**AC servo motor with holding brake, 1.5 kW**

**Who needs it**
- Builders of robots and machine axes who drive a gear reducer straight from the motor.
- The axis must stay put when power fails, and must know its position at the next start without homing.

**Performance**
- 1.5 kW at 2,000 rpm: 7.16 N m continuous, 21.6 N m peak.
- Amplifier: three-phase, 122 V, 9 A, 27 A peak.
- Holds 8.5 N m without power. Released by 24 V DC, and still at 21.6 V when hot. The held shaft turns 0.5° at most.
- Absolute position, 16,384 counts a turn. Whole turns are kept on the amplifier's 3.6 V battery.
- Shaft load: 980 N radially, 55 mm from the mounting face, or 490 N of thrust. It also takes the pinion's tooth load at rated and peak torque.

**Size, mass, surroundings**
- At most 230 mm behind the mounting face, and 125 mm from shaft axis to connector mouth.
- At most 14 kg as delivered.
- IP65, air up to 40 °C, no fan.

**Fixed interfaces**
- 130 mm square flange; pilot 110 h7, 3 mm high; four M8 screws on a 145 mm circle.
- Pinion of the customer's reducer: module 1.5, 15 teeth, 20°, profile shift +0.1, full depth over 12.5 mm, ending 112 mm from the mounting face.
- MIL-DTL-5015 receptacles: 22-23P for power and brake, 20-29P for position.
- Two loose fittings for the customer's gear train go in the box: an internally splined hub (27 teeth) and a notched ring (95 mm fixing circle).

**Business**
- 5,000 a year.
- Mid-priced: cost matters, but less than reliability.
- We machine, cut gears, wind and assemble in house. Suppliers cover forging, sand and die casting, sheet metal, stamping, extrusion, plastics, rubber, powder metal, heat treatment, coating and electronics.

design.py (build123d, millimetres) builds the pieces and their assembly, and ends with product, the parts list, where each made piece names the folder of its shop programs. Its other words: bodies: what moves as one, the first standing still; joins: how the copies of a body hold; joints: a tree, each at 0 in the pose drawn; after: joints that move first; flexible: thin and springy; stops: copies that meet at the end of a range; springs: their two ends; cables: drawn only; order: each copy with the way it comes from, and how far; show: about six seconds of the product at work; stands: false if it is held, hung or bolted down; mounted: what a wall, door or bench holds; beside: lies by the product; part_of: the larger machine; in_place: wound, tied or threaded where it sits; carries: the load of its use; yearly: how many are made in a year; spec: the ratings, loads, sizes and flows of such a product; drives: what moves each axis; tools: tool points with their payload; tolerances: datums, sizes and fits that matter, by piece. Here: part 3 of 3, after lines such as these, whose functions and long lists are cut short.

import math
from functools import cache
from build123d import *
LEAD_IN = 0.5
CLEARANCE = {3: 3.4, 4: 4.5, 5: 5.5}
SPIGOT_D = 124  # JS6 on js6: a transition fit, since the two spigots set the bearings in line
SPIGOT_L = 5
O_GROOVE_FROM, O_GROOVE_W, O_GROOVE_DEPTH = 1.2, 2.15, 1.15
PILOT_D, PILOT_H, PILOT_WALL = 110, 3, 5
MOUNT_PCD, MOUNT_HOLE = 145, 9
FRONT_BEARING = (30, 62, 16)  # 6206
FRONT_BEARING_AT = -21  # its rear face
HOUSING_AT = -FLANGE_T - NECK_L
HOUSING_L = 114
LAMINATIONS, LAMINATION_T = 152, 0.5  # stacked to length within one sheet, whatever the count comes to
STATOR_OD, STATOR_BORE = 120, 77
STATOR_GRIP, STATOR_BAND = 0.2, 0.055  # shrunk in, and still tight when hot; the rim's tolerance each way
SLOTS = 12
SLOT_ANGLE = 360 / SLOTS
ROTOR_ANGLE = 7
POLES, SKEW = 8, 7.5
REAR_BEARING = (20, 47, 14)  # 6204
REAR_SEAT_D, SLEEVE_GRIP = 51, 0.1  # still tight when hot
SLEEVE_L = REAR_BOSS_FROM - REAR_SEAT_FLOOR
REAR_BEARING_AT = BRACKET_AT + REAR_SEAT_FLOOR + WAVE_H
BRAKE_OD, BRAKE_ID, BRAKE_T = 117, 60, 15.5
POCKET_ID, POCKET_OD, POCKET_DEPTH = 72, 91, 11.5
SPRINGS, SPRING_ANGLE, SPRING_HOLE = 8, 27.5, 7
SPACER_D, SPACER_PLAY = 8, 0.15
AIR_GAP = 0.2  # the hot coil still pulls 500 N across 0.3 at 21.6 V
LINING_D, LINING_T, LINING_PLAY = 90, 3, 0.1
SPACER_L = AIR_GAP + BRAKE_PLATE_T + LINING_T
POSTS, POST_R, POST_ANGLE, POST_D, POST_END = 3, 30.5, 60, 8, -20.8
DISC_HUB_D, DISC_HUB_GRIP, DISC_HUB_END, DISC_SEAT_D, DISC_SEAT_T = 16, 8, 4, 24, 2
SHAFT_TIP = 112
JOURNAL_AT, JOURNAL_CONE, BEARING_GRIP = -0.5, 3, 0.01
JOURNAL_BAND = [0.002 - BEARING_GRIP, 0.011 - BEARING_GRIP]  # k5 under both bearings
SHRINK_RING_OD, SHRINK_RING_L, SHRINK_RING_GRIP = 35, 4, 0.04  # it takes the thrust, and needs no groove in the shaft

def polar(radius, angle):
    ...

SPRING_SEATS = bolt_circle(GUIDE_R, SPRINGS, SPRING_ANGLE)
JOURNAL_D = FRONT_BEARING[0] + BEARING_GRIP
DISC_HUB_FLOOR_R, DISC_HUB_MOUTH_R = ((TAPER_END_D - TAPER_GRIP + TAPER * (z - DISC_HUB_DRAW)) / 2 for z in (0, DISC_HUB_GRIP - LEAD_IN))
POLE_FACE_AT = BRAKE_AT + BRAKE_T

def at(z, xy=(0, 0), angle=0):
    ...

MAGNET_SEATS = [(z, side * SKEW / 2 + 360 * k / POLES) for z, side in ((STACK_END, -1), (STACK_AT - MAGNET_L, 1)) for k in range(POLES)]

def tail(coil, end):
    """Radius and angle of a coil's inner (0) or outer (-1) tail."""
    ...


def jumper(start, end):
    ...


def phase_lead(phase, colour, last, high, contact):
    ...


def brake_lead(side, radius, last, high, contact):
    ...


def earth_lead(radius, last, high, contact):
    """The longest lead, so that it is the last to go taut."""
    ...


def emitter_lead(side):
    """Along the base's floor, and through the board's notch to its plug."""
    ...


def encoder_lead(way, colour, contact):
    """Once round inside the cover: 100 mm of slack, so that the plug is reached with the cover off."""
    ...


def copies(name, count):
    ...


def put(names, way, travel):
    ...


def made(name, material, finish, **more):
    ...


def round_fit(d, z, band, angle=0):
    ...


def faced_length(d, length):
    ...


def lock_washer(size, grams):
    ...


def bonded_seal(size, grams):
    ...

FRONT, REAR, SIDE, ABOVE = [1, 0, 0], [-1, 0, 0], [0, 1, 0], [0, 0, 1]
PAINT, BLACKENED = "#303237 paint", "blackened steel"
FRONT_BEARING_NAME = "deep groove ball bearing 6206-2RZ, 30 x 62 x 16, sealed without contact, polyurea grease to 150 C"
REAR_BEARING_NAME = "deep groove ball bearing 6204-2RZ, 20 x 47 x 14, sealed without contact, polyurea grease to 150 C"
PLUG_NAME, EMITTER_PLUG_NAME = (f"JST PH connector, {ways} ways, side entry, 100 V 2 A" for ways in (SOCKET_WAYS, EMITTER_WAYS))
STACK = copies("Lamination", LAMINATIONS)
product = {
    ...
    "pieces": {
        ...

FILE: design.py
        **made("Signal gasket", "rubber NBR", "black rubber"),
        **made("Power gasket", "rubber NBR", "black rubber"),
        **made("Pedestal gasket", "rubber NBR", "black rubber"),
        **made("Lead grommet", "silicone", "black rubber"),
        **made("Splined hub", "steel C45", "steel"),
        **made("Notched ring", "steel C45", BLACKENED),
        "Magnet": {"bought": "NdFeB arc magnet N45SH, 42 deg x 5 x 37.8, nickel plated", "material": "neodymium", "finish": "nickel", "grams": 29},
        "Rotor wrap": {"bought": "glass-fibre banding tape in epoxy, 0.3 thick", "material": "glass fibre", "finish": "#d8cf9a plastic", "grams": 11},
        "Front bearing inner": {"bought": FRONT_BEARING_NAME, "material": "bearing steel 100Cr6", "finish": "steel", "grams": 60},
        "Front bearing outer": {"bought": FRONT_BEARING_NAME, "material": "bearing steel 100Cr6", "finish": "steel", "grams": 140},
        "Rear bearing inner": {"bought": REAR_BEARING_NAME, "material": "bearing steel 100Cr6", "finish": "steel", "grams": 32},
        "Rear bearing outer": {"bought": REAR_BEARING_NAME, "material": "bearing steel 100Cr6", "finish": "steel", "grams": 74},
        "Encoder seal": {"bought": "rotary shaft seal 10 x 22 x 7, type A, fkm", "material": "rubber FKM", "finish": "black rubber", "grams": 5.5},  # its lip is packed with the bearings' grease
        "Shaft seal": {"bought": "rotary shaft seal 28 x 40 x 7, type A, fkm", "material": "rubber FKM", "finish": "black rubber", "grams": 12},
        "Wave washer": {"bought": "wave spring washer for bearing 6204, 46.6 x 39.2 x 0.6, 90 N", "material": "spring steel", "finish": "bright steel", "grams": 2.3, "flexible": True},
        "O-ring": {"bought": "ORING 121x1.5"},
        "Base O-ring": {"bought": "ORING 42x1.5"},
        "Key": {"bought": "parallel key DIN6885 A 6 x 6 x 14, steel C45", "material": "steel C45", "finish": "bright steel", "grams": 3.6},
        "Stator pin": {"bought": "ISO2338 4x8"},
        "Board dowel": {"bought": "ISO2338 3x8"},
        "Core pin": {"bought": "slotted spring pin ISO 8752 5 x 20, heavy duty", "material": "spring steel", "finish": BLACKENED, "grams": 1.8},
        "Brake coil": {"bought": "solenoid coil 24 V DC 20 W, 648 turns of 0.355, potted", "material": "copper", "finish": "copper", "grams": 162},
        "Code disc": {"bought": "glass code disc 50 x 16.2 x 1, vernier tracks of 512, 511 and 496 lines", "material": "glass", "finish": "clear", "grams": 4.4},
        "Encoder mask": {"bought": "photo-etched four-phase reticle 8 x 8 x 0.1, sold with the code disc", "material": "stainless steel 304", "finish": "stainless steel", "grams": 0.05},
        "Turn magnet": {"bought": "bonded NdFeB ring magnet 24 x 16.1 x 2, two poles across", "material": "neodymium", "finish": "black plastic", "grams": 3},
        "Emitter": {"bought": "infrared LED 850 nm 20 mA, TO-46 with collimating lens", "material": "steel", "finish": "nickel", "grams": 0.3},
        "Photo sensor": {"bought": "photo sensor chip for three tracks with interpolator, 14 bits by SPI, 5 V, 8 x 8", "material": "epoxy", "finish": "black plastic", "grams": 0.3},
        "Board socket": {"bought": PLUG_NAME, "material": "PA6", "finish": "white plastic", "grams": 0.4},
        "Board plug": {"bought": PLUG_NAME, "material": "PA6", "finish": "white plastic", "grams": 0.4},
        "Emitter socket": {"bought": EMITTER_PLUG_NAME, "material": "PA6", "finish": "white plastic", "grams": 0.2},
        "Emitter plug": {"bought": EMITTER_PLUG_NAME, "material": "PA6", "finish": "white plastic", "grams": 0.2},
        "Power receptacle": {"bought": "circular connector MS3102A22-23P, 8 pins, 500 V 23 A", "material": "aluminium", "finish": "#262b22 paint", "grams": 48},
        "Signal receptacle": {"bought": "circular connector MS3102A20-29P, 17 pins, 500 V 13 A", "material": "aluminium", "finish": "#5c4a24 paint", "grams": 40},
        "Earth lug": {"bought": "bare ring terminal 2.5 mm2, M4", "material": "copper, tinned", "finish": "tin", "grams": 1.2},
        # Screws without a lock washer are set with thread-locker, and the base screws with thread sealant; neither is drawn
        "Front bolt": {"bought": "ISO4762 M5x20", "finish": BLACKENED},
        "Rear bolt": {"bought": "ISO4762 M5x45", "finish": BLACKENED},
        "Brake screw": {"bought": "ISO4762 M5x16", "finish": BLACKENED},
        "Base screw": {"bought": "ISO4762 M4x20", "finish": BLACKENED},
        "Centre screw": {"bought": "ISO4762 M4x12"},  # tightened to 2.5 N m, which draws the hub so far on to its taper that it is still tight when hot
        "Retainer screw": {"bought": "ISO7380 M4x25", "finish": BLACKENED},
        "Brake plate screw": {"bought": "ISO10642 M4x16"},
        "Cover screw": {"bought": "ISO10642 M3x12", "finish": BLACKENED},
        "Board screw": {"bought": "ISO7045 M3x6"},
        "Signal screw": {"bought": "ISO7045 M3x10", "finish": BLACKENED},
        "Pedestal screw": {"bought": "ISO7045 M3x35", "finish": BLACKENED},
        "Earth screw": {"bought": "ISO7045 M4x8"},
        "Rear bolt washer": lock_washer(5, 0.4),
        "Base screw washer": lock_washer(4, 0.2),
        "Earth washer": lock_washer(4, 0.2),
        "Pedestal screw seal": bonded_seal(3, 0.2),
        "Retainer screw seal": bonded_seal(4, 0.15),
        "Brake screw seal": bonded_seal(5, 0.25),
    },
    "tolerances": {
        "Front flange": {"features": [round_fit(SPIGOT_D, HOUSING_AT - O_GROOVE_FROM / 2, "js6"), round_fit(PILOT_D, PILOT_H / 2, "h7")]},
        "Housing": {"features": [round_fit(SPIGOT_D, z, "JS6") for z in (-SPIGOT_L / 2, SPIGOT_L / 2 - HOUSING_L)]},
        "Rear bracket": {"features": [round_fit(SPIGOT_D, O_GROOVE_FROM / 2, "js6")]},
        "Lamination": {"features": [round_fit(STATOR_OD + STATOR_GRIP, LAMINATION_T / 2, [-STATOR_BAND, STATOR_BAND], SLOT_ANGLE)]},
        "Shaft": {"features": [round_fit(bore + BEARING_GRIP, z + width / 2, JOURNAL_BAND)
                               for (bore, _, width), z in ((FRONT_BEARING, FRONT_BEARING_AT), (REAR_BEARING, REAR_BEARING_AT))]},
        "Shrink ring": {"features": [round_fit(JOURNAL_D - SHRINK_RING_GRIP, SHRINK_RING_L / 2, "JS6")]},
        "Bearing sleeve": {"features": [round_fit(REAR_SEAT_D + SLEEVE_GRIP, SLEEVE_L / 2, "js7")]},
        "Encoder hub": {"features": [round_fit(DISC_HUB_FLOOR_R + DISC_HUB_MOUTH_R, (DISC_HUB_GRIP - LEAD_IN) / 2, "JS7")]},
        "Brake spacer": faced_length((CLEARANCE[4] + SPACER_D) / 2, SPACER_L),
        "Friction disc": faced_length((BRAKE_ID + LINING_D) / 2, LINING_T),
    },
    "bodies": {
        "frame": ["Front flange-1"],
        # the friction disc also floats along its splined hub, and the balls go round slower than the shaft
        "rotor": ["Shaft-1", *copies("Rotor core", 2), *copies("Core pin", 2), *copies("Balance ring", 2), *copies("Magnet", 2 * POLES), "Rotor wrap-1",
                  "Front bearing inner-1", "Shrink ring-1", "Rear bearing inner-1", "Key-1", "Brake hub-1", "Friction disc-1",
                  "Encoder hub-1", "Code disc-1", "Turn magnet-1", "Centre screw-1"],
        "armature": ["Brake armature-1"],
    },
    "joins": [
        *[[a, b, "glue"] for a, b in zip(STACK, STACK[1:])],  # baked bonding varnish
        *[[sheet, "Housing-1", "press"] for sheet in STACK],  # the housing is heated to 180 C and shrunk on
        ["Stator pin-1", "Housing-1", "press"],
        # the impregnating varnish bonds the coils, their jumpers and all insulation to what they touch
        *[[liner, sheet, "glue"] for liner in copies("Slot liner", SLOTS) for sheet in (STACK[0], STACK[-1])],
        *[[wedge, liner, "glue"] for wedge, liner in zip(copies("Slot wedge", SLOTS), copies("Slot liner", SLOTS))],
        *[[end, STACK[0 if k < SLOTS else -1], "glue"] for k, end in enumerate(copies("Bobbin end", 2 * SLOTS))],
        *[[f"Stator coil-{k % SLOTS + 1}", end, "glue"] for k, end in enumerate(copies("Bobbin end", 2 * SLOTS))],
        *[["Connection ring-1", other, "glue"] for other in (*copies("Bobbin end", 2 * SLOTS)[SLOTS:], "Connection cover-1")],
        # cores and rings are heated and shrunk on
        *[[name, "Shaft-1", "press"] for name in (*copies("Rotor core", 2), *copies("Balance ring", 2), "Shrink ring-1")],
        *[[name, "Shaft-1", "press"] for name in ("Front bearing inner-1", "Rear bearing inner-1", "Brake hub-1")],
        *[[pin, core, "press"] for pin in copies("Core pin", 2) for core in copies("Rotor core", 2)],
        *[[magnet, other, "glue"] for k, magnet in enumerate(copies("Magnet", 2 * POLES)) for other in (f"Rotor core-{k // POLES + 1}", "Rotor wrap-1")],
        ["Shaft seal-1", "Front flange-1", "press"],
        ["Bearing sleeve-1", "Rear bracket-1", "press"],
        *[[name, "Encoder base-1", "press"] for name in ("Encoder seal-1", *copies("Board dowel", 2))],
        ["Brake coil-1", "Brake body-1", "glue"],  # potted in epoxy
        *[[name, "Encoder hub-1", "glue"] for name in ("Code disc-1", "Turn magnet-1")],
        ["Emitter-1", "Encoder base-1", "glue"],
        *[[name, "Encoder board-1", "solder"] for name in ("Photo sensor-1", "Board socket-1", "Emitter socket-1")],
        ["Encoder mask-1", "Photo sensor-1", "glue"],
        ["Rating plate-1", "Housing-1", "glue"],
        ["Lead grommet-1", "Housing-1", "glue"],
    ],
    "joints": [
        {"name": "shaft", "type": "hinge", "on": "frame", "moves": "rotor", "at": at(0).position, "axis": FRONT, "after": {"brake": AIR_GAP}},
        # the brake coil's field pulls the armature across the gap, with no piece between them
        {"name": "brake", "type": "slide", "on": "frame", "moves": "armature", "at": at(POLE_FACE_AT + AIR_GAP).position, "axis": REAR, "range": [0, AIR_GAP]},
    ],
    "stops": [
        {"joint": "brake", "at": 0, "between": ["Brake armature-1", "Friction disc-1"]},
        {"joint": "brake", "at": AIR_GAP, "between": ["Brake armature-1", "Brake body-1"]},
    ],
    "springs": [{"copy": name, "from": ["frame", at(POLE_FACE_AT - POCKET_DEPTH, xy).position], "to": ["armature", at(POLE_FACE_AT + AIR_GAP, xy).position]}
                for name, xy in zip(copies("Brake spring", SPRINGS), SPRING_SEATS)],
    "drives": [
        {"joint": "shaft", "by": ["Stator coil-1", "Magnet-1"], "rated": 7.16, "peak": 21.6, "speed": 18000, "brake": True},
    ],
    "tools": [{"on": "Shaft-1", "at": at(SHAFT_TIP).position, "payload_kg": 50}],
    # Rails, all from the controller in its own cabinet, which has their fuses and overload trip, and whose stop circuit cuts the first two:
    #   motor    three phases, 122 V, 9 A, 27 A peak: power receptacle, three leads of 2 mm2, four coils in series a phase, star point
    #   brake    24 V DC, 0.83 A: power receptacle, two blue leads, brake coil; without current the springs hold the shaft
    #   earth    power receptacle, green lead, lug and screw of its own on a bare seat of the housing; from there the pedestal by its
    #            bare feet, and the receptacle's plated shell by its four screws
    #   encoder  5 V, 0.1 A: signal receptacle, six leads with serial pair and shield, board; two plugged leads on to the emitter
    #   battery  3.6 V, 10 uA, by the same leads: only the sleeping controller and the two switches that count the turn magnet's turns
    "cables": [
        *[phase_lead(phase, *lead) for phase, lead in enumerate((("red", 355, 5, 1), ("white", 425, 2.7, 3), ("black", 385, 5, 2)))],
        *[jumper(tail(k, 0), tail(k + 3, -1)) for k in range(SLOTS - 3)],
        *[jumper(tail(k, 0), tail(k + 1, 0)) for k in (SLOTS - 3, SLOTS - 2)],
        brake_lead(-0.8, 4.7, 990, 7, 0),
        brake_lead(0.8, 6.3, 960, 6, 6),
        earth_lead(8.5, 545, 7, 5),
        *[emitter_lead(side) for side in (1, -1)],
        *[encoder_lead(way, *lead) for way, lead in enumerate((("red", 8), ("black", 7), ("blue", 6), ("white", 5), ("orange", 4), ("grey", 3)))],
    ],
    "order": [
        {"group": "stator", "steps": [
            {"put": STACK[:1]},
            *[put(sheet, REAR, 5) for sheet in STACK[1:]],
            put(copies("Slot liner", SLOTS), REAR, 90),
            put(copies("Bobbin end", 2 * SLOTS)[:SLOTS], FRONT, 10),
            put(copies("Bobbin end", 2 * SLOTS)[SLOTS:], REAR, 10),
            {"put": copies("Stator coil", SLOTS), "in_place": "wound"},  # by a needle, through the slot openings
            put(copies("Slot wedge", SLOTS), REAR, 100), put("Connection ring-1", REAR, 15), put("Connection cover-1", REAR, 10)]},
        {"group": "wound housing", "steps": [{"put": ["Housing-1"]}, put("Stator pin-1", SIDE, 15), put("@stator", REAR, 110), put("Lead grommet-1", SIDE, 15)]},

        {"group": "core", "steps": [{"put": ["Rotor core-1"]}, put(copies("Core pin", 2), FRONT, 20), put("Rotor core-2", FRONT, 20)]},
        {"group": "rotor", "steps": [
            {"put": ["Shaft-1"]},
            put("Balance ring-1", REAR, 150), put("@core", REAR, 150), put("Balance ring-2", REAR, 70),
            # the magnets go between the ribs and against the rings unmagnetised; the rotor is magnetised once it is wrapped and balanced
            *[put(name, [0, *polar(1, angle)], 15) for name, (_, angle) in zip(copies("Magnet", 2 * POLES), MAGNET_SEATS)],
            {"put": ["Rotor wrap-1"], "in_place": "wound"},
            put("Bearing retainer-1", FRONT, 140),
            put(["Front bearing inner-1", "Front bearing outer-1"], FRONT, 140),
            put("Shrink ring-1", FRONT, 120),
            put("Key-1", [0, *polar(1, ROTOR_ANGLE)], 15),
            put("Brake hub-1", REAR, 60),
            put(["Rear bearing inner-1", "Rear bearing outer-1"], REAR, 45)]},
        # the friction disc is centred on a splined arbor while the plate is screwed down
        {"group": "brake", "steps": [
            {"put": ["Brake body-1"]},
            put("Brake coil-1", FRONT, 20), put(copies("Brake spring", SPRINGS), FRONT, 20), put(copies("Brake spacer", 4), FRONT, 20),
            put("Brake armature-1", FRONT, 20), put("Friction disc-1", FRONT, 20), put("Brake plate-1", FRONT, 20),
            put(copies("Brake plate screw", 4), FRONT, 25)]},
        # the sleeve's bore is honed to size once it is pressed in; a dab of grease holds the wave washer
        {"group": "bracket", "steps": [
            {"put": ["Rear bracket-1"]},
            put("Bearing sleeve-1", FRONT, 40), put("Wave washer-1", FRONT, 40), put("O-ring-2", FRONT, 15),
            put("@brake", FRONT, 40), put(copies("Brake screw seal", 3), REAR, 10), put(copies("Brake screw", 3), REAR, 25)]},
        # with the hub on a taper spindle, the disc is nudged until its tracks run true within 0.005, and then its glue is cured by light
        {"group": "disc", "steps": [{"put": ["Encoder hub-1"]}, put("Code disc-1", REAR, 10), put("Turn magnet-1", REAR, 10)]},
        {"group": "board", "steps": [
            {"put": ["Encoder board-1"]},
            # the plugs belong to the leads of cover and emitter, and go in once the board is screwed down
            put("Photo sensor-1", FRONT, 10), put(["Board socket-1", "Board plug-1"], REAR, 10), put(["Emitter socket-1", "Emitter plug-1"], REAR, 10),
            put("Encoder mask-1", FRONT, 10)]},  # set within 0.02 from the dowel holes
        {"group": "cover", "steps": [
            {"put": ["Encoder cover-1"]},
            put("Signal gasket-1", SIDE, 10), put("Signal receptacle-1", SIDE, 20), put(copies("Signal screw", 4), SIDE, 35)]},
        {"put": ["Front flange-1"]},
        put("@rotor", REAR, 140), put(copies("Retainer screw seal", 3), FRONT, 15), put(copies("Retainer screw", 3), FRONT, 35), put("Shaft seal-1", FRONT, 120),
        put("O-ring-1", REAR, 170), put("@wound housing", REAR, 170), put(copies("Front bolt", 4), FRONT, 35),
        # bracket and brake go on, and come off for service, as one over the rear bearing; the shaft is turned until the splines meet
        put("@bracket", REAR, 60), put(copies("Rear bolt washer", 4), REAR, 10), put(copies("Rear bolt", 4), REAR, 50),
        put("Earth lug-1", SIDE, 10), put("Earth washer-1", SIDE, 10), put("Earth screw-1", SIDE, 15),
        put("Pedestal gasket-1", SIDE, 15), put("Pedestal-1", SIDE, 15), put("Power gasket-1", SIDE, 10), put("Power receptacle-1", SIDE, 20),
        put(copies("Pedestal screw seal", 4), SIDE, 25), put(copies("Pedestal screw", 4), SIDE, 60),
        {"group": "base", "steps": [{"put": ["Encoder base-1"]}, put("Encoder seal-1", FRONT, 15), put(copies("Board dowel", 2), REAR, 10), put("Base O-ring-1", FRONT, 10)]},
        put("@base", REAR, 25), put(copies("Base screw washer", 4), REAR, 15), put(copies("Base screw", 4), REAR, 30), put("Emitter-1", REAR, 15),
        # the disc goes on its taper at any angle: the final test measures its offset to the poles and stores it in the board's controller
        put("@disc", REAR, 20), put("Centre screw-1", REAR, 20), put("@board", REAR, 15), put(copies("Board screw", POSTS), REAR, 15),
        put("Cover gasket-1", REAR, 25), put("@cover", REAR, 40), put(copies("Cover screw", 4), REAR, 40),
        put("Rating plate-1", ABOVE, 10),
        put(["Splined hub-1", "Notched ring-1"], ABOVE, 20),
    ],
    "show": [
        {"move": {"brake": AIR_GAP}, "seconds": 0.4},
        {"move": {"shaft": 720}, "seconds": 2.4},
        {"move": {"shaft": 630}, "seconds": 0.7},
        {"move": {"shaft": 540}, "seconds": 0.7},
        {"move": {"shaft": 0}, "seconds": 1.6},
        {"move": {"brake": 0}, "seconds": 0.4},
    ],
    "carries": [{"on": ["Shaft-1"], "newtons": 490}],
    "stands": False,
    "mounted": ["Front flange-1"],
    "beside": ["Splined hub-1", "Notched ring-1"],
    "part_of": "robot or machine axis",
    "spec": {
        "grams": 12500,  # 12 kg for the motor; 0.5 kg for hub and ring is an estimate
        "volts": 122, "watts": 1500, "ip": 65,
        "mates": [["Front flange-1", f"PCD {MOUNT_PCD}"]],
        "loads": [
            {"on": "Shaft-1", "newtons": 980, "way": [0, 0, -1], "at": at(55).position},
            {"on": "Shaft-1", "newtons": 490, "way": REAR, "at": at(SHAFT_TIP).position},
            {"joint": "shaft", "newton_metres": 21.6}],
    },
}
